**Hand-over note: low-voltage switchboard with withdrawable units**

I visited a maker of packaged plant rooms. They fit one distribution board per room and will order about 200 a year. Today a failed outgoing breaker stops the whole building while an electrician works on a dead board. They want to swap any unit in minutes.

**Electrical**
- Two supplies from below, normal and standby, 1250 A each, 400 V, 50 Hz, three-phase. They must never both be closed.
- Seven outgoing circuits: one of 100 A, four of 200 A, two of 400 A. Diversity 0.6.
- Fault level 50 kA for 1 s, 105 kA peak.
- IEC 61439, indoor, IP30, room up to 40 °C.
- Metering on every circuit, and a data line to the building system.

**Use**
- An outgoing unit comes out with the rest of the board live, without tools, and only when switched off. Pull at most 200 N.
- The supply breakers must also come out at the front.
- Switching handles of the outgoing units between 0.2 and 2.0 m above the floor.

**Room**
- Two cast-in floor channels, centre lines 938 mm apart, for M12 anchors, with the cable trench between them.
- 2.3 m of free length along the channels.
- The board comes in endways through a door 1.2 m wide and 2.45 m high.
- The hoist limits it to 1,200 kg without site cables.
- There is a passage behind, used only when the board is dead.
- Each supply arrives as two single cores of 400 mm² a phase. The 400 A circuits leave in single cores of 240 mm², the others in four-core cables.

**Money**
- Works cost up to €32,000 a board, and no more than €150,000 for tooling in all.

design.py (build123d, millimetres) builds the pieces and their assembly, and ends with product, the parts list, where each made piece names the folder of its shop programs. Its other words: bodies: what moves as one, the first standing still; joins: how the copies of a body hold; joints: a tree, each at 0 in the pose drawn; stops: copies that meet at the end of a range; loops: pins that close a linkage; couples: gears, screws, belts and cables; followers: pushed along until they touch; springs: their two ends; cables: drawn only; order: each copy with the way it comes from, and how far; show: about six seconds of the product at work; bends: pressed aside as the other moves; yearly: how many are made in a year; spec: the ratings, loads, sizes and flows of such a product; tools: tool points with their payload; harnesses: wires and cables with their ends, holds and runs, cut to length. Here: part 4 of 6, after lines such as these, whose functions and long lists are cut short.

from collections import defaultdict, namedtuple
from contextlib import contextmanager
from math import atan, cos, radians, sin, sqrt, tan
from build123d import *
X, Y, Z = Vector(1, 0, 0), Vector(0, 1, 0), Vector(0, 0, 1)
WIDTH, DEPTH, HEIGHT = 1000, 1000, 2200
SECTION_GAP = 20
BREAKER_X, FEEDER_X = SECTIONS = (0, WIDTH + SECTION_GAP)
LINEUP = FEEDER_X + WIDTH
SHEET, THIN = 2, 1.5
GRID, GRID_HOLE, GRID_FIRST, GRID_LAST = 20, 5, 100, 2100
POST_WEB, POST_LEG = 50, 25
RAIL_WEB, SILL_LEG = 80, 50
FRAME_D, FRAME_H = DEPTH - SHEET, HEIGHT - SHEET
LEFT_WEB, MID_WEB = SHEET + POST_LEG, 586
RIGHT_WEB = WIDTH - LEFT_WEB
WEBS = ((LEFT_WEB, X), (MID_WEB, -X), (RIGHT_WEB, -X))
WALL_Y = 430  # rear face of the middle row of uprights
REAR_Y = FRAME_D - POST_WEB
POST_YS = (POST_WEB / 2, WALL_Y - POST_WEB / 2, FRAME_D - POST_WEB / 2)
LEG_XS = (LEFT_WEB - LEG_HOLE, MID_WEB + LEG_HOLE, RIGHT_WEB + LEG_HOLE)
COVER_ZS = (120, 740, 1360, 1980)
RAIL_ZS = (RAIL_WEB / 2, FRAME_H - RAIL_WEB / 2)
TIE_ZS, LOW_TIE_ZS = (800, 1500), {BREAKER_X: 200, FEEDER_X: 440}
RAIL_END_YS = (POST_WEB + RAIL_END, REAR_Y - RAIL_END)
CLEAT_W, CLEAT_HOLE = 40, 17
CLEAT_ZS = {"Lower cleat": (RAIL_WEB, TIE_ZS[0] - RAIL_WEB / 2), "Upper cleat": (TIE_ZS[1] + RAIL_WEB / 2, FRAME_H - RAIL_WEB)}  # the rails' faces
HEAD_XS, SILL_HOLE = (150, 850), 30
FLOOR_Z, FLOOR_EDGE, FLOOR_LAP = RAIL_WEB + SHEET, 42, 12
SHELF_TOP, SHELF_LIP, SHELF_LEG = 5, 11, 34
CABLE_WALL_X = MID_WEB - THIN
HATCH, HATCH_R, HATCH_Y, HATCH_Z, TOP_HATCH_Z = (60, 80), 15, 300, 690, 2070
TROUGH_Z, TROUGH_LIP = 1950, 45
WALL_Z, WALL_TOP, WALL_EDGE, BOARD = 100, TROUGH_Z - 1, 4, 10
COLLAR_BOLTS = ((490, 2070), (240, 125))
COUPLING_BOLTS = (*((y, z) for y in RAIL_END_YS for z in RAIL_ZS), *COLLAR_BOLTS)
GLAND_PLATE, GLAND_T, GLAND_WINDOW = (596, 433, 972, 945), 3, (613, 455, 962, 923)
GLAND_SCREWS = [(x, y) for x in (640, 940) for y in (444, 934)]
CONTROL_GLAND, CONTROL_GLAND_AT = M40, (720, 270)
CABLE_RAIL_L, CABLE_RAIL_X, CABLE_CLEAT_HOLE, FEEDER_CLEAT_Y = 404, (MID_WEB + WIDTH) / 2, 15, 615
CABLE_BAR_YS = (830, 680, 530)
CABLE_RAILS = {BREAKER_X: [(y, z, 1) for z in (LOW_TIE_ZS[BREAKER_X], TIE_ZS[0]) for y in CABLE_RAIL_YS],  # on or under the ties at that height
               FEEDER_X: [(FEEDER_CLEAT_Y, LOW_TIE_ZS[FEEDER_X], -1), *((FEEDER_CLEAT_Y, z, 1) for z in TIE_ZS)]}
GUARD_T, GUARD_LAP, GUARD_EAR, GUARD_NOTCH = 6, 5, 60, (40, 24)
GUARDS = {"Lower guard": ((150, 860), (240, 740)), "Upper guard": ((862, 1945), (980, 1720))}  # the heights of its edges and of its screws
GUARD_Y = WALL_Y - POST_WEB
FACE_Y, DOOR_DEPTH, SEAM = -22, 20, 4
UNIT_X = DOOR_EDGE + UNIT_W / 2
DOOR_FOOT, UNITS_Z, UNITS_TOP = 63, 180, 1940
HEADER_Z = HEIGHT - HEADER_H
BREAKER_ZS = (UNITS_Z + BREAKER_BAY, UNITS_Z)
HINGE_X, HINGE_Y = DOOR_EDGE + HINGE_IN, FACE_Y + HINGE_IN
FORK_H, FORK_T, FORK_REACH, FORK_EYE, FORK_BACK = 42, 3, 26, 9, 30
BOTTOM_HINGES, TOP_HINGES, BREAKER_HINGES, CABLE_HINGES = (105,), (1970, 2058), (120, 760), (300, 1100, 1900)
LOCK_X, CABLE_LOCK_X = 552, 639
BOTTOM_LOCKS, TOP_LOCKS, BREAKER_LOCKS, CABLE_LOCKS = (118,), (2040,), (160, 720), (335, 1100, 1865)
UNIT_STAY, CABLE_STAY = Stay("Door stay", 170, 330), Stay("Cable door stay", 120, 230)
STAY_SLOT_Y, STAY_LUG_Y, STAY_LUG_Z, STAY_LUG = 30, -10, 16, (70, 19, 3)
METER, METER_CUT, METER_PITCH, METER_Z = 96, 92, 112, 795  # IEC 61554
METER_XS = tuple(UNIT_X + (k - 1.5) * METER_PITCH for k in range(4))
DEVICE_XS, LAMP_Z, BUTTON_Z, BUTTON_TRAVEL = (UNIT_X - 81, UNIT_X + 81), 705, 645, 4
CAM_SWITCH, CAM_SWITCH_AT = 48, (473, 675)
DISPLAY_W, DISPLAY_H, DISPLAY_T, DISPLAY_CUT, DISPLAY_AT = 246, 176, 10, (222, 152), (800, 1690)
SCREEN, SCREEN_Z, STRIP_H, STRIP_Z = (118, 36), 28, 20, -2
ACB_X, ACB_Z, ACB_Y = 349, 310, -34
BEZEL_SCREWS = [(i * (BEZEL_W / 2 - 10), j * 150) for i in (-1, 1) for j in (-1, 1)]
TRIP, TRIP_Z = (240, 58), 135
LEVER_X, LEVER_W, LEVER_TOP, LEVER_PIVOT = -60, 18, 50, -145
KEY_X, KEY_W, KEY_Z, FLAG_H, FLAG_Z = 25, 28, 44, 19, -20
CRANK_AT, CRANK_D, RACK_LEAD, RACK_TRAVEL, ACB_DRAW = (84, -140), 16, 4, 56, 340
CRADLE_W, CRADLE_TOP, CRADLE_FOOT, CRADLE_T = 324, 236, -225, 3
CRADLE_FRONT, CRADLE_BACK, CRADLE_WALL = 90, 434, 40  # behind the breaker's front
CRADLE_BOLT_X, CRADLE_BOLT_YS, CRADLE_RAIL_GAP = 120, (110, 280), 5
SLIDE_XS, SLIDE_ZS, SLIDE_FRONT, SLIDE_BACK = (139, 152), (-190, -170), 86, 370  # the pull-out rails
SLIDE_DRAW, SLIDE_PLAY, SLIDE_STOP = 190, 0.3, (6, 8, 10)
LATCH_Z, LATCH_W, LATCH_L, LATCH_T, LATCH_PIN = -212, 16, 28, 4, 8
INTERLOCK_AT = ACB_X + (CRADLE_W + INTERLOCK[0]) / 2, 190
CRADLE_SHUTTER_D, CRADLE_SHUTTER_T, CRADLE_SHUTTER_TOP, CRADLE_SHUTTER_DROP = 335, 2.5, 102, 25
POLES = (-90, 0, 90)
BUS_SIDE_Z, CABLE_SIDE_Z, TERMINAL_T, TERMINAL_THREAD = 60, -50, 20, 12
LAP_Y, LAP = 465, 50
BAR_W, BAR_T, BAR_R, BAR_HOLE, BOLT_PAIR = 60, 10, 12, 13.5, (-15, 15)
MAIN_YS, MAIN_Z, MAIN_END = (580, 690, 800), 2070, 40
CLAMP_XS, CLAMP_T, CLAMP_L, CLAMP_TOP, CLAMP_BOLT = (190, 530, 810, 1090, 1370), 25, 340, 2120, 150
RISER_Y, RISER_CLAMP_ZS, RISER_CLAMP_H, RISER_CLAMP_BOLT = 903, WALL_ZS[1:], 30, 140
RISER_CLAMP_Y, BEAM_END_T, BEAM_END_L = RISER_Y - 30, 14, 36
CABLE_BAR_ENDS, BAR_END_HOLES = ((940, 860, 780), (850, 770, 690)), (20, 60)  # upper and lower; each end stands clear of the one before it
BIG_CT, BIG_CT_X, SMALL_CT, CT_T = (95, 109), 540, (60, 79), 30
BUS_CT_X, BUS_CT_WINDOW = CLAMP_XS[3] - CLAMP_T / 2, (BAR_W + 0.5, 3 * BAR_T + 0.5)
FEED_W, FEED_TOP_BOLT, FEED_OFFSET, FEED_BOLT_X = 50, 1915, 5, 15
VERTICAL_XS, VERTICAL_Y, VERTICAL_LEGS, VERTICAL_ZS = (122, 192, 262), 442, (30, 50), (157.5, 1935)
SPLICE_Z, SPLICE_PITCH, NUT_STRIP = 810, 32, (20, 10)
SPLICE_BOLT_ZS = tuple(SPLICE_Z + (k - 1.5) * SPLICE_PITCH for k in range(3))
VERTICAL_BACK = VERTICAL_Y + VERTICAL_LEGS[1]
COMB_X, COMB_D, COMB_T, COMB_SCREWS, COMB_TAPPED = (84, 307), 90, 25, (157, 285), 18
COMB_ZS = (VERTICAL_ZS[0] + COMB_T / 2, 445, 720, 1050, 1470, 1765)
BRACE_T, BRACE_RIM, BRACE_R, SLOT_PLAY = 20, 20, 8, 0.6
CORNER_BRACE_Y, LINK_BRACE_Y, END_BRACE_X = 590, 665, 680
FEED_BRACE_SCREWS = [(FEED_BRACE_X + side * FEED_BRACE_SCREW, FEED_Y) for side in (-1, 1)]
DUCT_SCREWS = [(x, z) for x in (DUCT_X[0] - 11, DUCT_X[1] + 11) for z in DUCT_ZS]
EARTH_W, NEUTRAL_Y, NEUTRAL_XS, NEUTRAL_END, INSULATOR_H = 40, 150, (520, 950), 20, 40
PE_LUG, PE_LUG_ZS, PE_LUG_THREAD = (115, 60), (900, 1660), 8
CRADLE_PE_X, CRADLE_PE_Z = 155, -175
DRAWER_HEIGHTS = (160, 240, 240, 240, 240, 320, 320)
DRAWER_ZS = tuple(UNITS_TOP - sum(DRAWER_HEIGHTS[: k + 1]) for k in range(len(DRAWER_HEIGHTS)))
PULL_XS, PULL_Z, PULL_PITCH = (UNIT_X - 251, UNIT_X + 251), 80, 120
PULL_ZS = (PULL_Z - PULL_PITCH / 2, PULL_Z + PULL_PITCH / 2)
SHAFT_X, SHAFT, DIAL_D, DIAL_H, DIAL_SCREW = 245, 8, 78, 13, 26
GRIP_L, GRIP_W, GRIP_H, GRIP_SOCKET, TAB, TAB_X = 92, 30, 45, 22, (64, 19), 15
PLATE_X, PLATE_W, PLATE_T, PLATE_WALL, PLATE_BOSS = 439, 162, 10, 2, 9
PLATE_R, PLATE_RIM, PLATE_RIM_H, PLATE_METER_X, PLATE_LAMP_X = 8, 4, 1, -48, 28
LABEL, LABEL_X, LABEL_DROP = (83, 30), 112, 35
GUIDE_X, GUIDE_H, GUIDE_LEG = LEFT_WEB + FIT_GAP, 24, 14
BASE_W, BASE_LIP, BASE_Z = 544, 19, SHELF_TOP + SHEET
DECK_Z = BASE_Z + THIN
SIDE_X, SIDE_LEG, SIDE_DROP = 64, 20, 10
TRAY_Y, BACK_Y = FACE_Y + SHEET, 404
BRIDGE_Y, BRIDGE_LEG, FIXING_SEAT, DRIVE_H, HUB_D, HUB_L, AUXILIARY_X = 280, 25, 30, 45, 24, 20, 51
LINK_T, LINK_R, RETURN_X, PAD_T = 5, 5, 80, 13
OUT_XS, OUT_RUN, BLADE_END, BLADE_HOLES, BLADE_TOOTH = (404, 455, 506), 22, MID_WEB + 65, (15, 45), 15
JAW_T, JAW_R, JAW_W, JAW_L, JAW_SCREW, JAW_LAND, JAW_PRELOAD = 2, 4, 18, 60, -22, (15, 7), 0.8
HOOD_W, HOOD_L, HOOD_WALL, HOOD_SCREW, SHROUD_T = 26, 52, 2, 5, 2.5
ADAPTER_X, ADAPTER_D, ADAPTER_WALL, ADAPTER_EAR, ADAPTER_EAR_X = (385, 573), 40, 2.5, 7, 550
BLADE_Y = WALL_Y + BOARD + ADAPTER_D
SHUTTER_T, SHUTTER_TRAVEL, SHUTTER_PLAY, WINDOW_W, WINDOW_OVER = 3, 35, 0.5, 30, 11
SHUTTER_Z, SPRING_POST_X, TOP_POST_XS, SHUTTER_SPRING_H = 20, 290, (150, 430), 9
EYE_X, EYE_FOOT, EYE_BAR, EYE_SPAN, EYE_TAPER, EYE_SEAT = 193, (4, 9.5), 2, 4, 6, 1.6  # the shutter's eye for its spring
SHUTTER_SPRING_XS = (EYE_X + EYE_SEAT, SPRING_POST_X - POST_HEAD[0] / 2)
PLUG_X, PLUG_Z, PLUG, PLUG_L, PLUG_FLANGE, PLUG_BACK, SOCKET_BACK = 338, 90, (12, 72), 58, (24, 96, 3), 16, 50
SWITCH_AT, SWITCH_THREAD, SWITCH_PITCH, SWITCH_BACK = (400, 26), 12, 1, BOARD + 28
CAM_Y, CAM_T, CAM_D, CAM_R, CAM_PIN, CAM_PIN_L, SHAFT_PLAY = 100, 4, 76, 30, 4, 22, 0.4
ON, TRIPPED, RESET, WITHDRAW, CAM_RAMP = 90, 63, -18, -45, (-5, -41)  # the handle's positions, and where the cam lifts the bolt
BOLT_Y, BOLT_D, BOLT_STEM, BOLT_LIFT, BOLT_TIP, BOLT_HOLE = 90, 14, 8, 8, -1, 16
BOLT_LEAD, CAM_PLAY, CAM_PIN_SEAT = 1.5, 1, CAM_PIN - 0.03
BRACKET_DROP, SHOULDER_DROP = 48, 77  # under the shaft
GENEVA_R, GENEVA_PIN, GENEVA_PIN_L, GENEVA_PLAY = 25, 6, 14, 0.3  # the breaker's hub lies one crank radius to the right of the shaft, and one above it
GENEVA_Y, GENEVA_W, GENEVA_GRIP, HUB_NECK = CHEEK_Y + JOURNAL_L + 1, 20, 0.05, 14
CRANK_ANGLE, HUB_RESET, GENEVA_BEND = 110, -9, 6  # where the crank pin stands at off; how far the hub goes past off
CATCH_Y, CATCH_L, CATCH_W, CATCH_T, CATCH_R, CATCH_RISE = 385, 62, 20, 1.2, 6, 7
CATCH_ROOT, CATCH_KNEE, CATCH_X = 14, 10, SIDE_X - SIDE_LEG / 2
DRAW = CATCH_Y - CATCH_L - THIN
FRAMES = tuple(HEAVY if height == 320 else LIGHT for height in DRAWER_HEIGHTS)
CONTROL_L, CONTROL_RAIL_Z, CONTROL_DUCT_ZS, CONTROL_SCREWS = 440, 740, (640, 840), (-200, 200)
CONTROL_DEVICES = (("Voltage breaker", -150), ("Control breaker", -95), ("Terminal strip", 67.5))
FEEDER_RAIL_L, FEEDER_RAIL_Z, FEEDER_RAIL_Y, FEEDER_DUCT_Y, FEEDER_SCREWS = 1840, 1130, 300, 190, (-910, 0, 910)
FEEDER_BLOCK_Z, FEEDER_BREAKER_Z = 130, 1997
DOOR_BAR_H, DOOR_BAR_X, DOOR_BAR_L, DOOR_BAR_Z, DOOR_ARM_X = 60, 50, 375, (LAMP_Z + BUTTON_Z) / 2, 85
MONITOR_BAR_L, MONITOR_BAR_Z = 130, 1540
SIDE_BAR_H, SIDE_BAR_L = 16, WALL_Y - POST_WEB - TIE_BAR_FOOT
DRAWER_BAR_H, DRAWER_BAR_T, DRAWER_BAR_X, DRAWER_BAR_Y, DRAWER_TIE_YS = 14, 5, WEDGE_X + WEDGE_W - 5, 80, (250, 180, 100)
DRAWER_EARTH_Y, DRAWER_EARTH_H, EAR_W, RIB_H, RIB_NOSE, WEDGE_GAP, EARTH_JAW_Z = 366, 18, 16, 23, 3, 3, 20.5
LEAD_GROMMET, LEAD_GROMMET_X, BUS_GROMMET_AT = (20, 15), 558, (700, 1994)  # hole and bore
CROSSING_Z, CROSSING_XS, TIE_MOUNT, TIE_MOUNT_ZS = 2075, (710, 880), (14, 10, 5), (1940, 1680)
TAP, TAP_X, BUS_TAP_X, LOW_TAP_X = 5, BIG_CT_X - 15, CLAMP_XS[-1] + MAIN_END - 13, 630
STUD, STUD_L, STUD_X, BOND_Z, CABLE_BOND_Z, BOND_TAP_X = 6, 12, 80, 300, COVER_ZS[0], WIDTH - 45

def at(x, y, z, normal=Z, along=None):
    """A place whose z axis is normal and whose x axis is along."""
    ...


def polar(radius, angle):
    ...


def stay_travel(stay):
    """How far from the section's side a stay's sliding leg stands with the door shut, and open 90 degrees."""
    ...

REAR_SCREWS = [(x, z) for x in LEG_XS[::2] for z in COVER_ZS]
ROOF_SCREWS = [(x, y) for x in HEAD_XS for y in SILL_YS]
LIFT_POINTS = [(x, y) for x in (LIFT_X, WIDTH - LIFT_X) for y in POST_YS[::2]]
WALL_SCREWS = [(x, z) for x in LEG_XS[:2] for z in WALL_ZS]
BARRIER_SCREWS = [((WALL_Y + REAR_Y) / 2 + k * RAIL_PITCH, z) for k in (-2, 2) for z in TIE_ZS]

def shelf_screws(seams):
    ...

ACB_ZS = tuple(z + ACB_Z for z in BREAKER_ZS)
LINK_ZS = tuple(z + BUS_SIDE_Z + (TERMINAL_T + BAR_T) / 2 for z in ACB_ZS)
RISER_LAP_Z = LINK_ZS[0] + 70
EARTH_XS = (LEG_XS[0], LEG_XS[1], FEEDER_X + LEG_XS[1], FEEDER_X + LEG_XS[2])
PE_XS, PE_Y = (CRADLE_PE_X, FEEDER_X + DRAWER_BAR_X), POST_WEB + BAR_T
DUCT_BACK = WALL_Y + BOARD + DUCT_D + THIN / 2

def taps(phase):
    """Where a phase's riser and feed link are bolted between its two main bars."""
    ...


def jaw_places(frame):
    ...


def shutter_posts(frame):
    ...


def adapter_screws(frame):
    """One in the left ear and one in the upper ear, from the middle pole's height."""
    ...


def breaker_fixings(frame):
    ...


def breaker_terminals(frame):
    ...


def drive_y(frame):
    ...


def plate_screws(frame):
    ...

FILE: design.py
def make_padlock_tab():
    with BuildPart() as part:
        with BuildSketch(Plane.XY.offset(GRIP_H + 1)), Locations((TAB_X, 0)):
            SlotOverall(*TAB)
        extrude(amount=-7)
        with BuildSketch(Plane.XY.offset(GRIP_H + 1)), Locations((TAB_X, 0)):
            SlotOverall(TAB[0] - 10, TAB[1] - 10)
        extrude(amount=-1, mode=Mode.SUBTRACT)
    return part.part


# Where each copy stands, written in the order in which the fitters put it there.

places, bodies, joins, order = defaultdict(list), {"frame": []}, [], []
joints, stops, loops, followers, couples, springs, bends = [], [], [], [], [], [], []
benches = [(order, "frame")]  # the steps being written, and the body that they build
OUTSIDE = 2 * DEPTH + 300


def lay(name, place, body=None):
    places[name].append(place)
    copy = f"{name}-{len(places[name])}"
    bodies.setdefault(body or benches[-1][1], []).append(copy)
    return copy


def step(copies, way, **words):
    """way is the move, or the list of moves, that takes the copies from their place to the outside."""
    words |= {"path": way} if isinstance(way, list) else {"from": way.normalized(), "travel": round(way.length)}
    benches[-1][0].append({"put": copies, **words} if benches[-1][0] else {"put": copies})
    return copies


def put(name, place, way=None, on=None, by=None, body=None, **words):
    """One copy; unless told, it comes along its own z axis. by is how it is joined on that other copy."""
    copy = lay(name, place, body)
    step([copy], way or place.z_axis.direction * 60, **words)
    if by:
        joins.append([copy, on, by])
    return copy


def fasten(name, seats, travel=25, *then):
    """Copies that come along their own axis; then are the further moves of a way round what is there."""
    move = seats[0].z_axis.direction * travel
    return step([lay(name, seat) for seat in seats], [move, *then] if then else move)


@contextmanager
def aside(name, way, body=None, **words):
    """What is built on the bench and then fitted as one."""
    benches.append(([], body or benches[-1][1]))
    yield
    steps, _ = benches.pop()
    benches[-1][0].append({"group": name, "steps": steps})
    step(["@" + name], way, **words)


def joint(name, kind, place, axis, travel, on=None, **words):
    """A joint, and the body of the same name that it moves."""
    joints.append({"name": name, "type": kind, "on": on or benches[-1][1], "moves": name, "at": place.position, "axis": axis, "range": travel, **words})
    return name


def nesting(one):
    """How many joints lie between this one and the frame."""
    return sum(1 + nesting(other) for other in joints if other["moves"] == one["on"])


def bolt_up(bolt, nut, seats, grip, travel, nut_way=(21,)):
    fasten(bolt, seats, travel)
    fasten(nut, [seat * at(0, 0, -grip, -Z) for seat in seats], *nut_way)

def unit_hinges(x0):
    middle = [z + h for z in BREAKER_ZS for h in BREAKER_HINGES] if x0 == BREAKER_X else []
    return [*BOTTOM_HINGES, *middle, *TOP_HINGES]


monitor_uprights, forks, decks = [], {}, {}


def fit_insulator(x):
    put("Neutral insulator", at(x, NEUTRAL_Y, FLOOR_Z))
    put("Bolt M8x12", at(x, NEUTRAL_Y, FLOOR_Z - SHEET, -Z))


def build_frame(x0, name):
    with aside(name, X * 100):
        def weld(piece, place, way, *others):
            copy = put(piece, place, way * 120)
            joins.extend([copy, other, "weld"] for other in others)
            return copy

        planes = ((x0 + SHEET, -X), (x0 + MID_WEB, -X), (x0 + WIDTH - SHEET, X))
        sill = decks[x0, RAIL_WEB] = put("Front sill", at(x0, 0, RAIL_ZS[0], -Y))
        front = [weld("Front upright", at(x0 + x, POST_YS[0], 0, n, Z), -n, sill) for x, n in WEBS[::2]]
        low = [weld("Depth rail", at(x, FRAME_D / 2, RAIL_ZS[0], n), Y, end) for (x, n), end in zip(planes, (front[0], sill, front[1]))]
        rear_sill = weld("Sill rail", at(x0 + WIDTH, FRAME_D, RAIL_ZS[0], Y, -X), Y, low[1])
        rear = [weld("Corner upright", at(x0 + x, POST_YS[2], 0, n, Z), -n, rear_sill, rail) for (x, n), rail in zip(WEBS[::2], low[::2])]
        front.insert(1, weld("Lock upright", at(x0 + MID_WEB, POST_YS[0], 0, -X, Z), Z, sill))
        rear.insert(1, weld("Inner upright", at(x0 + MID_WEB, POST_YS[2], 0, -X, Z), Z, rear_sill))
        middle = [weld("Inner upright", at(x0 + x, POST_YS[1], 0, n, Z), Z, rail) for (x, n), rail in zip(WEBS, low)]
        weld("Floor", at(x0, 0, FLOOR_Z), Z * 20, sill, rear_sill, *low[1:])
        # The side toward the other section is braced by its welded sheet, and has ties only to carry the cable rails.
        outer, inner = (0, 2) if x0 == BREAKER_X else (2, 0)
        ties = {}
        for k, (x, n) in enumerate(planes):
            for z in TIE_ZS:
                if k != inner or (k, z) == (2, TIE_ZS[0]):
                    ties[k, z] = weld("Rear tie", at(x, (WALL_Y + REAR_Y) / 2, z, n), n, middle[k], rear[k])
                if k == outer:
                    weld("Front tie", at(x, WALL_Y / 2, z, n), n, middle[k], front[k])
            if k:  # on the outer side it stands back for the end cover's cleat
                place = at(x - 2 * SHEET if k == outer else x, (WALL_Y + REAR_Y) / 2, LOW_TIE_ZS[x0], n)
                ties[k, LOW_TIE_ZS[x0]] = weld("Rear tie", place, n, middle[k], rear[k])
        for y, z, side in CABLE_RAILS[x0]:
            weld("Cable rail", at(x0 + CABLE_RAIL_X, y, z + side * RAIL_WEB / 2, -Z * side), Z * side, ties[1, z], ties[2, z])
        heads = weld("Head rail", at(x0, 0, RAIL_ZS[1], -Y), Z, *front), weld("Head rail", at(x0 + WIDTH, FRAME_D, RAIL_ZS[1], Y, -X), Z, *rear)
        ridge = weld("Depth rail", at(x0 + MID_WEB, FRAME_D / 2, RAIL_ZS[1], -X), Z, middle[1], *heads)
        for k, piece, way in ((0, "Unit screen", Z * 120), (2, "Cable screen", [X * POST_LEG, Z * 120])):
            x, n = planes[k]
            screen = put(piece, at(x0, WALL_Y, RAIL_ZS[1], Y), way, ridge, "weld")
            weld("Depth rail", at(x, FRAME_D / 2, RAIL_ZS[1], n), n, middle[k], front[k], rear[k], screen)
        for (x, y), upright in zip(LIFT_POINTS, (front[0], rear[0], front[2], rear[2])):
            weld("Lifting block", at(x0 + x, y, FRAME_H), Z, upright)
        for (x, n), upright, heights in zip(WEBS[::2], front[::2], (unit_hinges(x0), CABLE_HINGES)):
            for z in heights:
                forks[x0 + x, z] = weld("Hinge fork", at(x0 + x, 0, z, -n), -Y, upright)
        for z in BREAKER_ZS if x0 == BREAKER_X else ():
            weld("Side tie bar", at(LEFT_WEB, (WALL_Y - SIDE_BAR_L) / 2, z + CONTROL_DUCT_ZS[0], X), X, front[0], middle[0])
            weld("Earth stud", at(LEFT_WEB, POST_YS[0], z + BOND_Z + GRID / 2, X), X, front[0])
        weld("Side tie bar", at(x0 + RIGHT_WEB, (WALL_Y + SIDE_BAR_L) / 2, MONITOR_BAR_Z + GRID, -X, -Y), -X, front[2], middle[2])
        monitor_uprights.append(middle[2])
        weld("Side sheet", at(x0 + (WIDTH if inner else SHEET), 0, 0, X), planes[inner][1], front[inner], middle[inner], rear[inner])
        for x in NEUTRAL_XS:
            fit_insulator(x0 + x)


def couple_sections():
    build_frame(BREAKER_X, "breaker frame")
    put("Bus collar", at(WIDTH, 0, 0, X))
    put("Earth collar", at(WIDTH, 0, 0, X))
    fasten("Coupling spacer", [at(WIDTH, y, z, X) for y, z in COUPLING_BOLTS[1:3]])
    build_frame(FEEDER_X, "feeder frame")
    for bolts, sheets in ((COUPLING_BOLTS[:4], 2 * SHEET), (COLLAR_BOLTS, SHEET)):
        bolt_up("Bolt M8x40", "Nut M8", [at(WIDTH - sheets, y, z, -X) for y, z in bolts], SECTION_GAP + 2 * sheets, 70, [45])


def fit_floors():
    for kind, x0 in zip(("Incomer", "Feeder"), SECTIONS):
        put(f"{kind} gland plate", at(x0, 0, FLOOR_Z + GLAND_T), [Z * 5, -X * 500, Y * 700])
        fasten("Frame screw", [at(x0 + x, y, FLOOR_Z + GLAND_T) for x, y in GLAND_SCREWS])
        put("Entry grommet", at(x0, 0, FLOOR_Z) * Pos(*CONTROL_GLAND_AT))
    put("Earth bar", at(0, POST_WEB, COVER_ZS[0], -Y), -X * OUTSIDE)
    for x, open_side in zip(EARTH_XS, (-X, X, X, X)):
        fasten("Bolt M8x16", [at(x, POST_WEB - SHEET, COVER_ZS[0], -Y)], 16, open_side * 30)
    fasten("Tap screw", [at(x0 + x, POST_WEB, COVER_ZS[0], -Y) for x0 in SECTIONS for x in (LOW_TAP_X, BOND_TAP_X)])


def fit_neutral_bar():
    top = FLOOR_Z + INSULATOR_H + BAR_T
    put("Neutral bar", at(0, NEUTRAL_Y, top), -X * OUTSIDE)
    for x0 in SECTIONS:
        for x in NEUTRAL_XS:
            put("Bolt M8x20", at(x0 + x, NEUTRAL_Y, top))
    fasten("Tap screw", [at(x0 + LOW_TAP_X, NEUTRAL_Y, top) for x0 in SECTIONS])


def swung_in(x0, thickness):
    """A back wall is lowered slantwise between the top rails and swung onto its uprights."""
    return {"way": [X * 35, Z * OUTSIDE], "turn": {"at": [x0 + WALL_EDGE, WALL_Y + thickness, 0], "axis": Z, "angle": 32}}


def fit_barrier(name, x0, way):
    barrier = put(name, at(x0 + MID_WEB, 0, 0, X), way)
    fasten("Long frame screw", [at(x0 + MID_WEB - BOARD, y, z, -X) for y, z in BARRIER_SCREWS])
    return barrier


def fit_terminal_guards():
    """Each goes in slantwise through the cable door, and is swung back onto the uprights."""
    front = GUARD_Y - GUARD_T
    for name, (_, screws) in GUARDS.items():
        put(name, at(BREAKER_X, GUARD_Y, 0, -Y), [X * 40, -Y * 450], turn={"at": [MID_WEB + SHEET, front, 0], "axis": -Z, "angle": 60})
        for x, inward in zip(LEG_XS[1:], (X, -X)):
            fasten("Long frame screw", [at(x, front, z, -Y) for z in screws], 25, inward * 60, -Y * 450)


def fit_trough(name, x0, way):
    put(name, at(x0, 0, TROUGH_Z, -Z), way * (WIDTH + 50))
    for screw, y, normal in (("Frame screw", WALL_Y + THIN, Y), ("Shoulder screw", REAR_Y, -Y)):
        fasten(screw, [at(x0 + x, y, COVER_ZS[-1], normal) for x in LEG_XS])


def screw_shelf(x0, z, t=THIN):
    for screw, x, normal in (("Frame screw", CABLE_WALL_X - t, -X), ("Shoulder screw", LEFT_WEB, X)):
        fasten(screw, [at(x0 + x, y, h, normal) for y, h in shelf_screws([z])])


def fit_control_gear(name, kind, rail, ducts, screws, devices):
    """A rail and its ducts at these places; devices are (piece, distance along the rail)."""
    with aside(name, rail.z_axis.direction * 100):
        carrier = put(f"{kind} rail", rail)
        for device, x in devices:
            put(device, rail * Pos(x, 0, 0), rail.x_axis.direction * OUTSIDE, carrier, "clamp")
    fasten("Short screw", [rail * Pos(x, 0, 1) for x in screws])
    for duct in ducts:
        put(f"{kind} duct", duct)
        fasten("Short screw", [duct * Pos(x, 0, 2) for x in screws], 70)


def fit_tie_mounts():
    for x0, upright in zip(SECTIONS, monitor_uprights):
        for z in TIE_MOUNT_ZS:
            put("Tie mount", at(x0 + RIGHT_WEB, POST_YS[1], z, -X, Z), None, upright, "snap")


def close_ducts():
    for kind in ("Control", "Feeder"):
        for n, place in enumerate(places[f"{kind} duct"], 1):
            put(f"{kind} duct lid", place, None, f"{kind} duct-{n}", "snap")


def fit_brace(name, place, way):
    put(name, place, way)
    put("Bar screw", place * at(-BRACE_RIM, 0, 0, -X))


BREAKERS, cradles = ("upper", "lower"), {}


def fit_breaker_section():
    put("Breaker wall", at(0, WALL_Y, 0, -Y), **swung_in(BREAKER_X, THIN))
    fasten("Frame screw", [at(x, WALL_Y + THIN, z, Y) for x, z in WALL_SCREWS])
    fit_barrier("Bar barrier", BREAKER_X, Z * OUTSIDE)
    fit_trough("Breaker bus trough", BREAKER_X, -X)
    put("Breaker cable wall", at(MID_WEB, 0, 0, X), -Y * 500)
    for name, seam, z in zip(BREAKERS, BREAKER_ZS, ACB_ZS):
        put("Lead grommet", at(LEAD_GROMMET_X, WALL_Y, seam + CONTROL_DUCT_ZS[1], -Y))
        put("Hatch edging", at(MID_WEB, HATCH_Y, seam + HATCH_Z, X))
        with aside(f"{name} shelf", -Y * 500):
            shelf = decks[BREAKER_X, seam + SHELF_TOP] = put("Breaker shelf", at(0, 0, seam + SHELF_TOP))
            for y in CRADLE_BOLT_YS:
                with aside(f"{name} cradle rail {y}", Z * 100):
                    rail = put("Cradle rail", at(0, y - SILL_HOLE, seam + SHELF_TOP, -Y), None, shelf, "weld")
                    for side in (-1, 1):
                        put("Weld nut M10", at(ACB_X + side * CRADLE_BOLT_X, y, z + CRADLE_FOOT - SHEET, -Z), Y * 60, rail, "weld")
        screw_shelf(BREAKER_X, seam, SHEET)
        rail, *ducts = (at(UNIT_X, WALL_Y, seam + h, -Y) for h in (CONTROL_RAIL_Z, *CONTROL_DUCT_ZS))
        fit_control_gear(f"{name} control rail", "Control", rail, ducts, CONTROL_SCREWS, CONTROL_DEVICES)
        for phase in (2, 1, 0):
            with aside(f"{name} cable bar {phase + 1}", -X * DEPTH):
                bar = put(f"{name.title()} cable bar L{phase + 1}", at(0, 0, z + CABLE_SIDE_Z))
                put("Incomer transformer", at(BIG_CT_X + CT_T, CABLE_BAR_YS[phase], z + CABLE_SIDE_Z, -X, Z), X * 450, bar, "clamp")
                put("Tap screw", at(TAP_X, CABLE_BAR_YS[phase] - BAR_T / 2, z + CABLE_SIDE_Z, -Y))
        fit_brace("Corner brace", at(ACB_X + POLES[0] + TERMINAL_T / 2, CORNER_BRACE_Y, z + CABLE_SIDE_Z, -Y), -Y * 700)
        if name == "upper":  # the lower bars end close to the barrier
            way = [X * (CABLE_BAR_ENDS[0][0] - END_BRACE_X + BRACE_T), Y * 600]
            fit_brace("End brace", at(END_BRACE_X, CABLE_BAR_YS[0] + BAR_T / 2, z + CABLE_SIDE_Z, X, -Y), way)
        front, crank = at(ACB_X, ACB_Y, z, -Y), at(ACB_X + CRANK_AT[0], ACB_Y, z + CRANK_AT[1], -Y)
        racking = joint(f"{name} racking", "slide", front, -Y, [0, RACK_TRAVEL])
        turning = joint(f"{name} crank", "hinge", crank, -Y, [0, 360 * RACK_TRAVEL / RACK_LEAD], racking)
        fixed = [lay(piece, front) for piece in ("Cradle", "Cradle back", "Cradle terminals")]
        carriage, screw = lay("Cradle carriage", front, racking), lay("Racking screw", crank, turning)
        dropping = joint(f"{name} shutter", "slide", front * Pos(0, 0, -CRADLE_SHUTTER_D), -Z, [0, CRADLE_SHUTTER_DROP], after=racked_out(name))
        shutter = lay("Cradle shutter", front, dropping)
        sliding = joint(f"{name} rails", "slide", front * Pos(0, sum(SLIDE_ZS) / 2), -Y, [0, SLIDE_DRAW], racking, after=released(name))
        rails = lay("Pull-out rails", front, sliding)
        cradles[name] = carriage, rails
        stops.extend({"joint": sliding, "at": out, "between": [rails, carriage]} for out in (0, SLIDE_DRAW))
        step([*fixed, carriage, rails, screw, shutter], -Y * 550)
        followers.append({"joint": dropping, "between": [shutter, carriage], "toward": 1})
        couples.append({"follows": racking, "drive": turning, "ratio": RACK_LEAD / 360, "between": [fixed[0], screw], "unit": True})
        fasten("Bolt M10x20", [at(ACB_X + side * CRADLE_BOLT_X, y, z + CRADLE_FOOT + CRADLE_T) for side in (-1, 1) for y in CRADLE_BOLT_YS], 70)
        for x in POLES:
            fasten("Bolt M12x30", [at(ACB_X + x + TERMINAL_T / 2 + BAR_T, LAP_Y, z + CABLE_SIDE_Z + e, X) for e in BOLT_PAIR], 29, -Z * 60)
    put("Shelf grommet", at(*INTERLOCK_AT, BREAKER_ZS[0] + SHELF_TOP))
    for phase, x in enumerate(POLES):
        with aside(f"riser {phase + 1}", Y * 600):
            put(f"Riser L{phase + 1}", at(ACB_X + x, 0, 0))
            put("Breaker link", at(ACB_X + x, 0, 0), Y * 60)
            bolt_up("Bolt M12x40", "Nut M12", [at(ACB_X + x + e, RISER_Y + BAR_T / 2, RISER_LAP_Z, Y) for e in BOLT_PAIR], 2 * BAR_T, 38)
            for z in LINK_ZS if phase == 0 else ():  # the other two phases are pushed through them
                fit_brace("Link brace", at(ACB_X + x, LINK_BRACE_Y, z + BAR_T / 2, -Y, -Z), -Y * 300)
        for z in LINK_ZS:
            fasten("Bolt M12x30", [at(ACB_X + x + e, LAP_Y, z + BAR_T / 2) for e in BOLT_PAIR], 170)
    for z in RISER_CLAMP_ZS:
        beam, bolt, ahead = ("Upper riser beam", "Bolt M10x100", BAR_T) if z > RISER_LAP_Z else ("Riser beam", "Bolt M10x90", 0)
        put(beam, at(0, 0, z), -X * 650)
        for x, outward in zip(LEG_XS, (-X, X)):
            fasten("Long frame screw", [at(x, REAR_Y - BEAM_END_T, z, -Y)], 25, outward * 60)
        put("Riser clamp", at(0, -ahead, z), [-Y * 20, -X * 550])
        bolt_up(bolt, "Nut M10", [at(ACB_X + side * RISER_CLAMP_BOLT, REAR_Y, z, Y) for side in (-1, 1)], REAR_Y - RISER_CLAMP_Y + ahead, 92 + ahead)


def earth_cradles():
    put("Cradle earth bar", at(CRADLE_PE_X, PE_Y, 0, -Y, Z), Z * OUTSIDE)
    put("Bolt M10x30", at(CRADLE_PE_X, PE_Y + BAR_T, COVER_ZS[0], Y))
    fasten("Bolt M10x20", [at(CRADLE_PE_X, PE_Y, z + CRADLE_PE_Z, -Y) for z in ACB_ZS])


shutters, shelves = [], []


def fit_feeder_section():
    x0, behind = FEEDER_X, WALL_Y + BOARD
    with aside("bus wall", **swung_in(x0, BOARD)):
        wall = put("Bus wall", at(x0, WALL_Y, 0, -Y))
        for z in COMB_ZS:
            comb = put("Upper comb" if z > SPLICE_Z else "Lower comb", at(x0, 0, z), Y * 60)
            fasten("Comb screw", [at(x0 + x, WALL_Y, z, -Y) for x in COMB_SCREWS], 30)
            if z == COMB_ZS[0]:
                put("Bar foot", at(x0, 0, VERTICAL_ZS[0]), -Z * 80, comb, "glue")
        for n, (z, frame) in enumerate(zip(DRAWER_ZS, FRAMES), 1):
            put(f"Adapter {frame.name}", at(x0, behind, z + frame.z, -Y), Y * 60)
            fasten("Wall screw", [at(x0 + x, behind + ADAPTER_WALL, z + frame.z + h, Y) for x, h in adapter_screws(frame)], 50)
            put("Position switch", at(x0 + SWITCH_AT[0], WALL_Y, z + SWITCH_AT[1], -Y), Y * 60)
            back = at(x0, WALL_Y - SHUTTER_PLAY, z, -Y)
            body = joint(f"shutter {n}", "slide", back * Pos(EYE_X, SHUTTER_Z), X, [0, SHUTTER_TRAVEL], after={f"handle {n}": WITHDRAW, f"drawer {n}": DRAW})
            shutters.append(put(f"Shutter {frame.name}", back, body=body))
            fasten("Shutter post", [at(x0 + x, WALL_Y, z + h, -Y) for x, h in shutter_posts(frame)])
            ends = [[x0 + x, WALL_Y - SHUTTER_PLAY - SHUTTER_SPRING_H, z + SHUTTER_Z] for x in SHUTTER_SPRING_XS]
            springs.append({"copy": put("Shutter spring", at(*ends[0], X), -Y * 30), "from": [body, ends[0]], "to": ["frame", ends[1]]})
        for length in ("Lower", "Upper"):
            fasten(f"{length} vertical bar", [at(x0 + x, 0, 0) for x in VERTICAL_XS], OUTSIDE)
    fasten("Long frame screw", [at(x0 + x, behind, z, Y) for x, z in WALL_SCREWS], 90)
    for z, frame in zip(DRAWER_ZS, FRAMES):
        put("Control socket", at(x0 + PLUG_X, WALL_Y, z + PLUG_Z, -Y), None, wall, "snap")
        step([lay(f"Blade L{k} {frame.name}", at(x0 + x, 0, z + h)) for k, (x, h) in enumerate(jaw_places(frame)[3:], 1)], [Y * 60, X * 700])
        fasten("Screw", [at(x0 + x - JAW_SCREW, BLADE_Y + LINK_T, z + h, Y) for x, h in jaw_places(frame)[3:]])
    fit_trough("Feeder bus trough", x0, X)
    put("Lead grommet", at(x0 + BUS_GROMMET_AT[0], WALL_Y, BUS_GROMMET_AT[1], -Y))
    put("Feed brace", at(x0, 0, TROUGH_Z + THIN), Z * 300)
    fasten("Brace screw", [at(x0 + x, y, TROUGH_Z + THIN + BRACE_T) for x, y in FEED_BRACE_SCREWS], 60)
    for phase, x in enumerate(VERTICAL_XS):
        *splice, top = (at(x0 + x + FEED_BOLT_X, VERTICAL_BACK + BAR_T, z, Y) for z in (*SPLICE_BOLT_ZS, FEED_TOP_BOLT))
        put("Nut strip", at(x0 + x + FEED_BOLT_X, VERTICAL_BACK - LINK_T, SPLICE_BOLT_ZS[1], -Y, Z), [X * VERTICAL_LEGS[0], Y * 100])
        put(f"Feed link L{phase + 1}", at(x0 + x + FEED_OFFSET, 0, 0), Z * OUTSIDE)
        fasten("Bolt M10x30", splice, 31)
        bolt_up("Bolt M10x30", "Nut M10", [top], BAR_T + LINK_T, 31, [16, X * 40])
    with aside("feeder earth bar", Y * DEPTH):
        riser = put("Feeder earth bar", at(PE_XS[1], 0, 0))
        for z in DRAWER_ZS:
            put("Earth jaw", at(PE_XS[1], DUCT_BACK - BAR_T, z + EARTH_JAW_Z, Z, -X), -Y * 30, riser, "weld")
    put("Bolt M10x30", at(PE_XS[1], PE_Y + BAR_T, COVER_ZS[0], Y))
    with aside("bus duct", Y * 600):
        hat = put("Bus duct", at(x0, 0, 0))
        for z in PE_LUG_ZS:
            put("Duct lug", at(PE_XS[1], DUCT_BACK, z, -Y), Y * 30, hat, "weld")
    fasten("Wall screw", [at(x0 + x, behind + THIN, z, Y) for x, z in DUCT_SCREWS])
    fasten("Bolt M8x12", [at(PE_XS[1], DUCT_BACK + SHEET, z, Y) for z in PE_LUG_ZS])
    put("Feeder cable wall", at(x0 + MID_WEB, 0, 0, X), -Y * 500)
    rail, duct = (at(x0 + MID_WEB, y, FEEDER_RAIL_Z, X, Z) for y in (FEEDER_RAIL_Y, FEEDER_DUCT_Y))
    heights = [*(("Terminal block", z + FEEDER_BLOCK_Z) for z in DRAWER_ZS[::-1]), ("Supply breaker", FEEDER_BREAKER_Z)]
    fit_control_gear("feeder control rail", "Feeder", rail, [duct], FEEDER_SCREWS, [(device, z - FEEDER_RAIL_Z) for device, z in heights])
    barrier = fit_barrier("Blade barrier", x0, Y * 600)
    for z, frame in zip(DRAWER_ZS, FRAMES):
        put(f"Terminal boot {frame.name}", at(x0 + MID_WEB, BLADE_Y, z + frame.z, X), X * 100, barrier, "snap")


def fit_main_bars():
    for x in CLAMP_XS:
        put("Lower bus clamp", at(x, 0, 0, X), Z * 300)
    for phase, y in enumerate(MAIN_YS):
        transformer = put("Bus transformer", at(BUS_CT_X, y, MAIN_Z, -X, Z), Z * 300)
        bars = step([lay(f"Main bar L{phase + 1}", at(0, y + (side - 0.5) * BAR_T, 0, -Y)) for side in (-1, 1)], -X * OUTSIDE)
        joins.append([transformer, bars[0], "clamp"])
        bolt_up("Bolt M12x50", "Nut M12", [at(x, y + 1.5 * BAR_T, z, Y) for x, z in taps(phase)], 3 * BAR_T, 48)
        put("Tap screw", at(BUS_TAP_X, y - 1.5 * BAR_T, MAIN_Z, -Y), [-Y * 20, X * 60])
    for x in CLAMP_XS:
        put("Upper bus clamp", at(x, 0, 0, X), Z * 200)
        bolt_up("Bolt M10x190", "Nut M10", [at(x, MAIN_YS[1] + side * CLAMP_BOLT, CLAMP_TOP) for side in (-1, 1)], CLAMP_TOP - TROUGH_Z, 192)


def fit_air_breaker(name, z):
    front = at(ACB_X, ACB_Y, z, -Y)
    carriage, rails = cradles[name]
    body = joint(f"{name} breaker", "slide", front, -Y, [0, ACB_DRAW - SLIDE_DRAW], f"{name} rails", after=released(name) | {f"{name} rails": SLIDE_DRAW})
    copies = [lay(piece, front, body) for piece in ("Breaker body", "Breaker front")]
    copies.append(lay("Trip unit window", front * Pos(0, TRIP_Z, -2), body))
    for side, key, flag in ((-1, "Open", "Contact flag"), (1, "Close", "Spring flag" if name == "upper" else "Contact flag")):
        button = front * Pos(side * KEY_X, KEY_Z, -8)
        copies.append(lay(f"{key} key", button, joint(f"{name} {key.lower()} key", "slide", button, Y, [0, BUTTON_TRAVEL], body)))
        copies.append(lay(flag, front * Pos(side * KEY_X, FLAG_Z, -3), body))
    copies.append(lay("Charging lever", front, f"{name} lever"))
    joint(f"{name} lever", "hinge", front * Pos(LEVER_X, LEVER_PIVOT, -8), X, [0, 60], body, holds_by="hand")
    pawl, latch = lay("Rail pawl", front, f"{name} rails"), lay("Carriage latch", front, f"{name} latch")
    joint(f"{name} latch", "hinge", front * Pos(0, LATCH_Z, -CRADLE_FRONT), Y, [0, 90], f"{name} racking", holds_by=[latch, carriage])
    stops.extend({"joint": body, "at": out, "between": [copies[0], stop]} for out, stop in ((0, rails), (ACB_DRAW - SLIDE_DRAW, pawl)))
    step([*copies, pawl, latch], -Y * 450)


def racked_out(name):
    return {f"{name} crank": 360 * RACK_TRAVEL / RACK_LEAD}


def unlocked(door, count, angle=90):
    return {f"{door} lock {k + 1}": angle for k in range(count)}


def opened(door, locks):
    return unlocked(door, locks) | {door: 90}


def released(name):
    """What comes before an air breaker is drawn."""
    return racked_out(name) | opened(f"{name} door", 2) | {f"{name} latch": 90}


def through_roof(x, z):
    return [-Z * 10, Y * 120]


def through_hatch(x, z):
    return [Y * HATCH_Y, Z * (HATCH_Z - z), X * (CONTROL_GLAND_AT[0] - x)]


def over_earth_bar(x, z):
    return [Y * 25, Z * (COVER_ZS[0] + (EARTH_W + FORK_H) / 2 - z), Y * 80, -Z * 45, X * (CONTROL_GLAND_AT[0] - x)]


def fit_stay(door, kind, x0, edge, across, z):
    """A stay in the slot of the sill or shelf at that height, and the place of its lug on the door."""
    hook, slider = (Vector(edge, y, z) + across * x for x, y in ((HINGE_X + kind.arm, STAY_LUG_Y), (stay_travel(kind)[0], STAY_SLOT_Y)))
    body = f"{door} stay"
    stay = put(kind.name, at(*hook, Z, slider - hook), [Z * STAY_LUG_Z, -Y * 100], body=body)
    joints.append({"name": body, "type": "hinge", "on": door, "moves": body, "at": hook + Z * STAY_LUG_Z, "axis": Z, "lifts_off": True})
    loops.append({"between": ["frame", body], "type": "slot", "at": slider, "axis": Z, "along": X})
    stops.append({"joint": door, "at": 90, "between": [stay, decks[x0, z]]})
    return stay, at(*hook + Z * STAY_LUG_Z)


@contextmanager
def door(name, piece, x0, z0, hinges, locks, way_out, cable=False, tie_bar=None):
    """A door with its knuckles and locks; what is written inside goes on it before it is hung.

    A door that carries instruments has a tie bar, given as (piece, x, z), and an earth stud.
    The fitter puts in stay, pins and tongues with the door open."""
    x, across = (x0 + WIDTH - HINGE_X, -X) if cable else (x0 + HINGE_X, X)
    seats = {lock: at(x0 + (CABLE_LOCK_X if cable else LOCK_X), FACE_Y, z0 + z, -Y, across) for lock, z in zip(unlocked(name, len(locks)), locks)}
    joint(name, "hinge", at(x, HINGE_Y, z0 + hinges[0]), Z if cable else -Z, [0, 90], after=unlocked(name, len(locks)))
    bond, edge = z0 + (CABLE_BOND_Z if cable else BOND_Z), x - across.X * HINGE_X
    web = edge + across.X * LEFT_WEB
    if tie_bar and not cable:
        put("Nut M6", at(web + 2, POST_YS[0], bond + GRID / 2, X))
    deck = RAIL_WEB if cable else max(z for section, z in decks if section == x0 and z < z0 + hinges[0])
    stay, lug = fit_stay(name, CABLE_STAY if cable else UNIT_STAY, x0, edge, across, deck)
    with aside(name, -Y * 150, name, aside={stay: Z * STAY_LUG_Z}):
        leaf = put(piece, at(x0, FACE_Y, z0, -Y))
        put("Stay lug", lug, Y * 60, leaf, "weld")
        for z in hinges:
            put("Hinge knuckle", at(x, HINGE_Y, z0 + z - FORK_H / 2 + FORK_T), Y * 60, leaf, "weld")
        if tie_bar:
            put(tie_bar[0], at(x0 + tie_bar[1], TRAY_Y, z0 + tie_bar[2], Y, -X), None, leaf, "weld")
            put("Earth stud", at(edge + across.X * STUD_X, TRAY_Y, bond, Y), None, leaf, "weld")
            put("Nut M6", at(edge + across.X * STUD_X, TRAY_Y + 2, bond, Y))
        for lock, seat in seats.items():
            pair = step([lay("Lock housing", seat), lay("Lock insert", seat, lock)], -Y * 40)
            put("Lock nut", seat, Y * 40)
            joint(lock, "hinge", seat, -Y, [0, 90], holds_by=pair)
        yield leaf, at(x0, FACE_Y, z0, -Y)
    lift = FORK_H + 0.5
    for z in hinges:
        put("Hinge pin", at(x, HINGE_Y, z0 + z + FORK_H / 2), [Z * lift, across * 50, *way_out(HINGE_X, z + lift)], forks[web, z0 + z], "rests")
    for (lock, seat), z in zip(seats.items(), locks):
        put("Cable lock tongue" if cable else "Lock tongue", seat, [-across * 30, *way_out(LOCK_X, z)], body=lock)


def fit_meter(parts, seat, panel):
    case, *_ = step([lay(part, seat) for part in parts], -Y * 70)
    joins.append([case, panel, "snap"])


def fit_lamp(name, seat):
    put(name, seat)
    put("Ring nut", seat, Y * 60)


def fit_doors():
    for side, x0 in zip(("left", "right"), SECTIONS):
        for level, *fittings in (("bottom", BOTTOM_HINGES, BOTTOM_LOCKS, over_earth_bar), ("top", TOP_HINGES, TOP_LOCKS, through_roof)):
            with door(f"{side} {level} door", f"{level.title()} door", x0, 0, *fittings):
                pass
        tie_bar = "Monitor tie bar", WIDTH - DOOR_BAR_X, MONITOR_BAR_Z
        with door(f"{side} cable door", "Cable door", x0, 0, CABLE_HINGES, CABLE_LOCKS, through_roof, True, tie_bar) as (_, face):
            seat = face * Pos(*DISPLAY_AT)
            parts = (("case", Pos()), ("keypad", Pos()), ("screen", Pos(0, SCREEN_Z, DISPLAY_T - 3)))
            case, *_ = step([lay(f"Display {piece}", seat * shift) for piece, shift in parts], -Y * 80)
            put("Display clamp", seat, Y * 80, case, "snap")
    for name, z in zip(BREAKERS, BREAKER_ZS):
        tie_bar = "Door tie bar", DOOR_BAR_X + DOOR_BAR_L, DOOR_BAR_Z
        with door(f"{name} door", "Breaker door", BREAKER_X, z, BREAKER_HINGES, BREAKER_LOCKS, through_hatch, False, tie_bar) as (leaf, face):
            bezel = put("Breaker bezel", face * Pos(ACB_X, ACB_Z))
            lip = put("Flange lip", face * Pos(ACB_X, ACB_Z), Y * 60, bezel, "glue")
            bends.append([lip, f"Breaker front-{BREAKERS.index(name) + 1}"])
            fasten("Short screw", [face * at(ACB_X + x, ACB_Z + h, -SHEET, -Z) for x, h in BEZEL_SCREWS])
            for x in METER_XS:
                fit_meter(("Meter case", "Meter dial"), face * Pos(x, METER_Z), leaf)
            for x, lamp, button in zip(DEVICE_XS, ("Red", "Green"), ("Green", "Red")):
                fit_lamp(f"{lamp} lamp", face * Pos(x, LAMP_Z))
                seat = face * Pos(x, BUTTON_Z)
                step([lay("Button body", seat), lay(f"{button} button", seat, joint(f"{name} {button.lower()} button", "slide", seat, Y, [0, BUTTON_TRAVEL]))], -Y * 60)
                put("Ring nut", seat, Y * 60)
            seat = face * Pos(UNIT_X, BUTTON_Z)
            pair = step([lay("Selector body", seat), lay("Selector knob", seat, f"{name} selector")], -Y * 60)
            joint(f"{name} selector", "hinge", seat, Y, [0, 90], holds_by=pair)
            put("Ring nut", seat, Y * 60)
            seat = face * Pos(*CAM_SWITCH_AT)
            pair = step([lay("Cam switch plate", seat), lay("Cam switch knob", seat, f"{name} voltmeter switch")], -Y * 60)
            joint(f"{name} voltmeter switch", "hinge", seat, Y, [0, 270], holds_by=pair)
            put("Cam switch body", seat, Y * 60)

def fit_drawer(n, z, height, frame):
    """The fitter screws the shelf in first, and pushes the drawer in with its handle at withdraw; the catches ride under the lip above."""
    x0, name, middle = FEEDER_X, f"drawer {n}", (BACK_Y + TRAY_Y) / 2
    face, axis, bolt_axis = at(x0, FACE_Y, z, -Y), at(x0 + SHAFT_X, FACE_Y, z + frame.z, -Y), at(x0 + SHAFT_X, BOLT_Y, z)
    handle, behind = f"handle {n}", BACK_Y + BOARD

    def on_axis(y):
        return axis * Pos(0, 0, FACE_Y - y)

    joint(name, "slide", at(x0 + UNIT_X, middle, z + BASE_Z), -Y, [0, DRAW], after={handle: WITHDRAW})  # beyond, both catches must be pressed
    with aside(name, [-Y * 315, -Z * 5, Z * 2 - Y * 40, -Y * 250], name):
        base = put("Drawer base", at(x0, 0, z + BASE_Z, -Z))
        put(f"Bolt bracket {frame.name}", bolt_axis * Rot(0, 0, 180), None, base, "weld")
        put("Drawer tie bar", at(x0 + DRAWER_BAR_X + DRAWER_BAR_T / 2, 0, z + DECK_Z, X), Z * 60, base, "weld")
        put(f"Bridge {frame.name}", at(x0, BRIDGE_Y, z, -Y), Z * 60, base, "weld")
        sides = at(x0 + SIDE_X, middle, z, X), at(x0 + 2 * UNIT_X - SIDE_X, middle, z, -X, -Y)
        cheeks = [put(f"Drawer side {height}", side, Z * 60, base, "weld") for side in sides]
        put("Earth screw", at(x0 + DRAWER_BAR_X - DRAWER_BAR_T / 2, DRAWER_EARTH_Y, z + DECK_Z + DRAWER_EARTH_H, -X))
        for piece, x, cheek in zip(("Left catch", "Catch"), (CATCH_X, 2 * UNIT_X - CATCH_X), cheeks):
            catch = put(piece, at(x0 + x, CATCH_Y, z + height - SIDE_DROP), None, cheek, "weld")  # three spots
            stops.append({"joint": name, "at": DRAW, "between": [catch, shelves[n - 1]]})
        with aside(f"shelf {n}", Y * 560, "frame"):
            shelves.append(put("Drawer shelf", at(x0, 0, z + SHELF_TOP)))
            for x, normal in ((GUIDE_X, -X), (2 * UNIT_X - GUIDE_X, X)):
                put("Guide", at(x0 + x, WALL_Y / 2, z + SHELF_TOP + GUIDE_H / 2, normal), Z * 60, shelves[-1], "weld")

        breaker = on_axis(BRIDGE_Y)
        drive, eccentric = f"breaker drive {n}", Pos(GENEVA_R, GENEVA_R)
        with aside(f"{name} breaker", Z * 320):
            case, hub = step([lay(f"Moulded breaker {frame.name}", breaker), lay(f"Drive hub {frame.name}", on_axis(drive_y(frame)) * eccentric, drive)], Z)
            fork = put("Geneva fork", on_axis(GENEVA_Y) * eccentric, None, hub, "press", drive)
            for pole, (x, h) in enumerate(jaw_places(frame)):
                with aside(f"{name} pole {pole + 1}", X * (150 if pole > 2 else -150)):
                    link = put(link_name(frame, pole), at(x0, 0, z + h))
                    put(f"Jaw {frame.name}", at(x0 + x, BACK_Y, z + h), Y * 30, link, "weld")  # by laser, through its mouth: the root bends keep their temper
                    if pole == 4:
                        put("Feeder transformer", at(x0 + x + OUT_RUN, BACK_Y - 70, z + h, -Y, Z), None, link, "clamp", along=link)
            fasten(f"Terminal screw M{frame.thread}", [breaker * Pos(x, y, frame.pad + LINK_T) for x, y in breaker_terminals(frame)], 90)
        joint(drive, "hinge", on_axis(GENEVA_Y) * eccentric, -Y, [HUB_RESET, ON], holds_by=[case, hub])
        fasten("Breaker screw", [at(x0 + x, BRIDGE_Y - FIXING_SEAT, z + h, -Y) for x, h in breaker_fixings(frame)], 120)
        with aside(f"{name} shaft", -Y * 220, handle):
            shaft = put("Handle shaft", axis)
            cam = put("Interlock cam", on_axis(CAM_Y), Y * 30, shaft, "weld")
            crank = put("Crank pin", on_axis(CAM_Y) * Pos(*polar(GENEVA_R, CRANK_ANGLE)), Y * 30, cam, "weld")
        bolt = joint(f"bolt {n}", "slide", bolt_axis, Z, [0, BOLT_LIFT + CAM_PLAY])
        ends = [[x0 + SHAFT_X, BOLT_Y, z + frame.z - drop] for drop in (SHOULDER_DROP, BRACKET_DROP + SHEET)]
        springs.append({"copy": put("Bolt spring", at(*ends[0]), -Y * 130), "from": [bolt, ends[0]], "to": [name, ends[1]]})
        plunger = put(f"Interlock bolt {frame.name}", bolt_axis, -Z * 110, body=bolt)
        pin = put("Cam pin", at(x0 + SHAFT_X, BOLT_Y - BOLT_STEM / 2, z + frame.z - CAM_R, Y), -Y * 60, plunger, "press", bolt)
        back = put(f"Drawer back {frame.name}", at(x0, BACK_Y, z, -Y), Y * 140)
        fasten("Long frame screw", [at(x0 + x, behind, z + h, Y) for x in PULL_XS for h in PULL_ZS])
        for side in ("Line", "Load"):
            put(f"{side} shroud {frame.name}", at(x0, behind, z, Y))
        fasten("Hood screw", [at(x0 + x + JAW_SCREW, behind + SHROUD_T, z + h, Y) for x, h in jaw_places(frame)], 70)
        put("Control plug", at(x0 + PLUG_X, behind, z + PLUG_Z, Y), None, back, "snap")

        with aside(f"{name} front", -Y * 100):
            front = put(f"Drawer front {height}", face)
            plate = face * Pos(PLATE_X, frame.plate_z)
            panel = put(f"Instrument plate {frame.name}", plate)
            fasten("Plate screw", [plate * at(x, h, -SHEET, -Z) for x, h in plate_screws(frame)])
            fit_meter(["Ammeter case"], plate * Pos(PLATE_METER_X, 0, PLATE_T), panel)
            fit_lamp("Red lamp", plate * Pos(PLATE_LAMP_X, 0, PLATE_T))
            put("Label holder", face * Pos(LABEL_X, height - LABEL_DROP), -Y * 20, front, "glue")
            step([lay("Handle dial", axis), lay("Handle grip", axis, handle), lay("Padlock tab", axis, handle)], -Y * 20)
            fasten("Short screw", [axis * at(side * DIAL_SCREW, 0, -SHEET, -Z) for side in (-1, 1)])
        fasten("Pull", [face * Pos(x, PULL_Z) for x in PULL_XS])
        for x in PULL_XS:
            for h in PULL_ZS:
                fasten("Pull screw", [at(x0 + x, TRAY_Y + THIN, z + h, Y)], 45, Z * (PULL_Z - h))
    screw_shelf(x0, z)
    stops.append({"joint": name, "at": 0, "between": [front, "Lock upright-2"]})
    joint(handle, "hinge", axis, Y, [WITHDRAW, ON], name, holds_by=[cam, pin])
    followers.append({"joint": drive, "between": [fork, crank], "pushed": True})
    # The cam's slot lifts the bolt and keeps it down; it is the spring that drops it, and only over a hole
    followers.append({"joint": bolt, "between": [pin, cam], "pushed": True})
    followers.append({"joint": f"shutter {n}", "between": [shutters[n - 1], base], "toward": 1})


def link_name(frame, pole):
    return f"{'Line' if pole < 3 else 'Load'} link L{pole % 3 + 1} {frame.name}"


def fit_header(x0):
    """Bosses are welded to its back and take bolts from inside the head rail."""
    seats = [at(x0 + x, TRAY_Y, RAIL_ZS[1], Y) for x in HEAD_XS]
    with aside(f"header {SECTIONS.index(x0) + 1}", -Y * 60):
        header = put("Header", at(x0, FACE_Y, HEADER_Z, -Y))
        joins.extend([boss, header, "weld"] for boss in fasten("Header boss", seats))
    fasten("Bolt M8x12", [seat * Pos(0, 0, SHEET - TRAY_Y) for seat in seats], 60)


def fit_end_cover(name, x, inward):
    with aside(name, -inward * 60):
        cover = put("End cover", at(x if inward == X else x + SHEET, 0, 0, X))
        cleats = [lay(cleat, at(x, y, 0, -inward, Y * -inward.X)) for cleat in CLEAT_ZS for y in RAIL_END_YS]
        joins.extend([cleat, cover, "weld"] for cleat in step(cleats, inward * 30))
    for y, z, normal in [(y, z, normal) for y in RAIL_END_YS for ends in CLEAT_ZS.values() for z, normal in zip(ends, (Z, -Z))]:
        screw, lift = ("Frame screw", SHEET) if z == RAIL_WEB else ("Shoulder screw", 0)
        fasten(screw, [at(x, y, z, normal, inward) * Pos(CLEAT_HOLE, 0, lift)], 55, inward * 40)


couple_sections()
fit_floors()
fit_feeder_section()
fit_neutral_bar()
fit_breaker_section()
fit_main_bars()
fit_tie_mounts()
close_ducts()
earth_cradles()
for section in SECTIONS:
    top_shelf = decks[section, UNITS_TOP + SHELF_TOP] = put("Shelf", at(section, 0, UNITS_TOP + SHELF_TOP), -Y * 500)
    screw_shelf(section, UNITS_TOP)
    fit_header(section)
shelves.append(top_shelf)
fit_terminal_guards()
fit_end_cover("left end cover", SHEET, X)
fit_end_cover("right end cover", LINEUP - SHEET, -X)
for unit in zip(BREAKERS, ACB_ZS):
    fit_air_breaker(*unit)
for number, unit in enumerate(zip(DRAWER_ZS, DRAWER_HEIGHTS, FRAMES), 1):
    fit_drawer(number, *unit)
fit_doors()
for section in SECTIONS:
    put("Rear cover", at(section, FRAME_D, 0, -Y), Y * 60)
    fasten("Frame screw", [at(section + x, FRAME_D + THIN, z, Y) for x, z in REAR_SCREWS])
    put("Roof", at(section, 0, FRAME_H + THIN))
    fasten("Frame screw", [at(section + x, y, FRAME_H + THIN) for x, y in ROOF_SCREWS])


# Wiring. Q1 is a voltage breaker, Q2 a control breaker, X a block of terminals.

harnesses = []
PHASES, BEFORE_LIDS = (1, 2, 3), "Tie mount-4"
LEAD, NEUTRAL_LEAD = ("2.5 mm2 silicone black", 6), ("2.5 mm2 silicone blue", 6)  # short-circuit-proof, from a bar to its breaker
CURRENT, VOLTAGE = ("2.5 mm2 flex grey", 5), ("1.5 mm2 flex black", 0.1)
CONTROL, NEUTRAL, EARTH, BOND = ("1.5 mm2 flex red", 2), ("1.5 mm2 flex blue", 2), ("2.5 mm2 flex green-yellow",), ("6 mm2 flex green-yellow",)
DOOR_LOOP, BOND_LOOP = 520, 240
STATUS_PINS = (1, 2, 8, 9, 10, 13, 14)  # of a monitor; 3 to 6 are its two supplies, 7 is earth, 11 and 12 are data
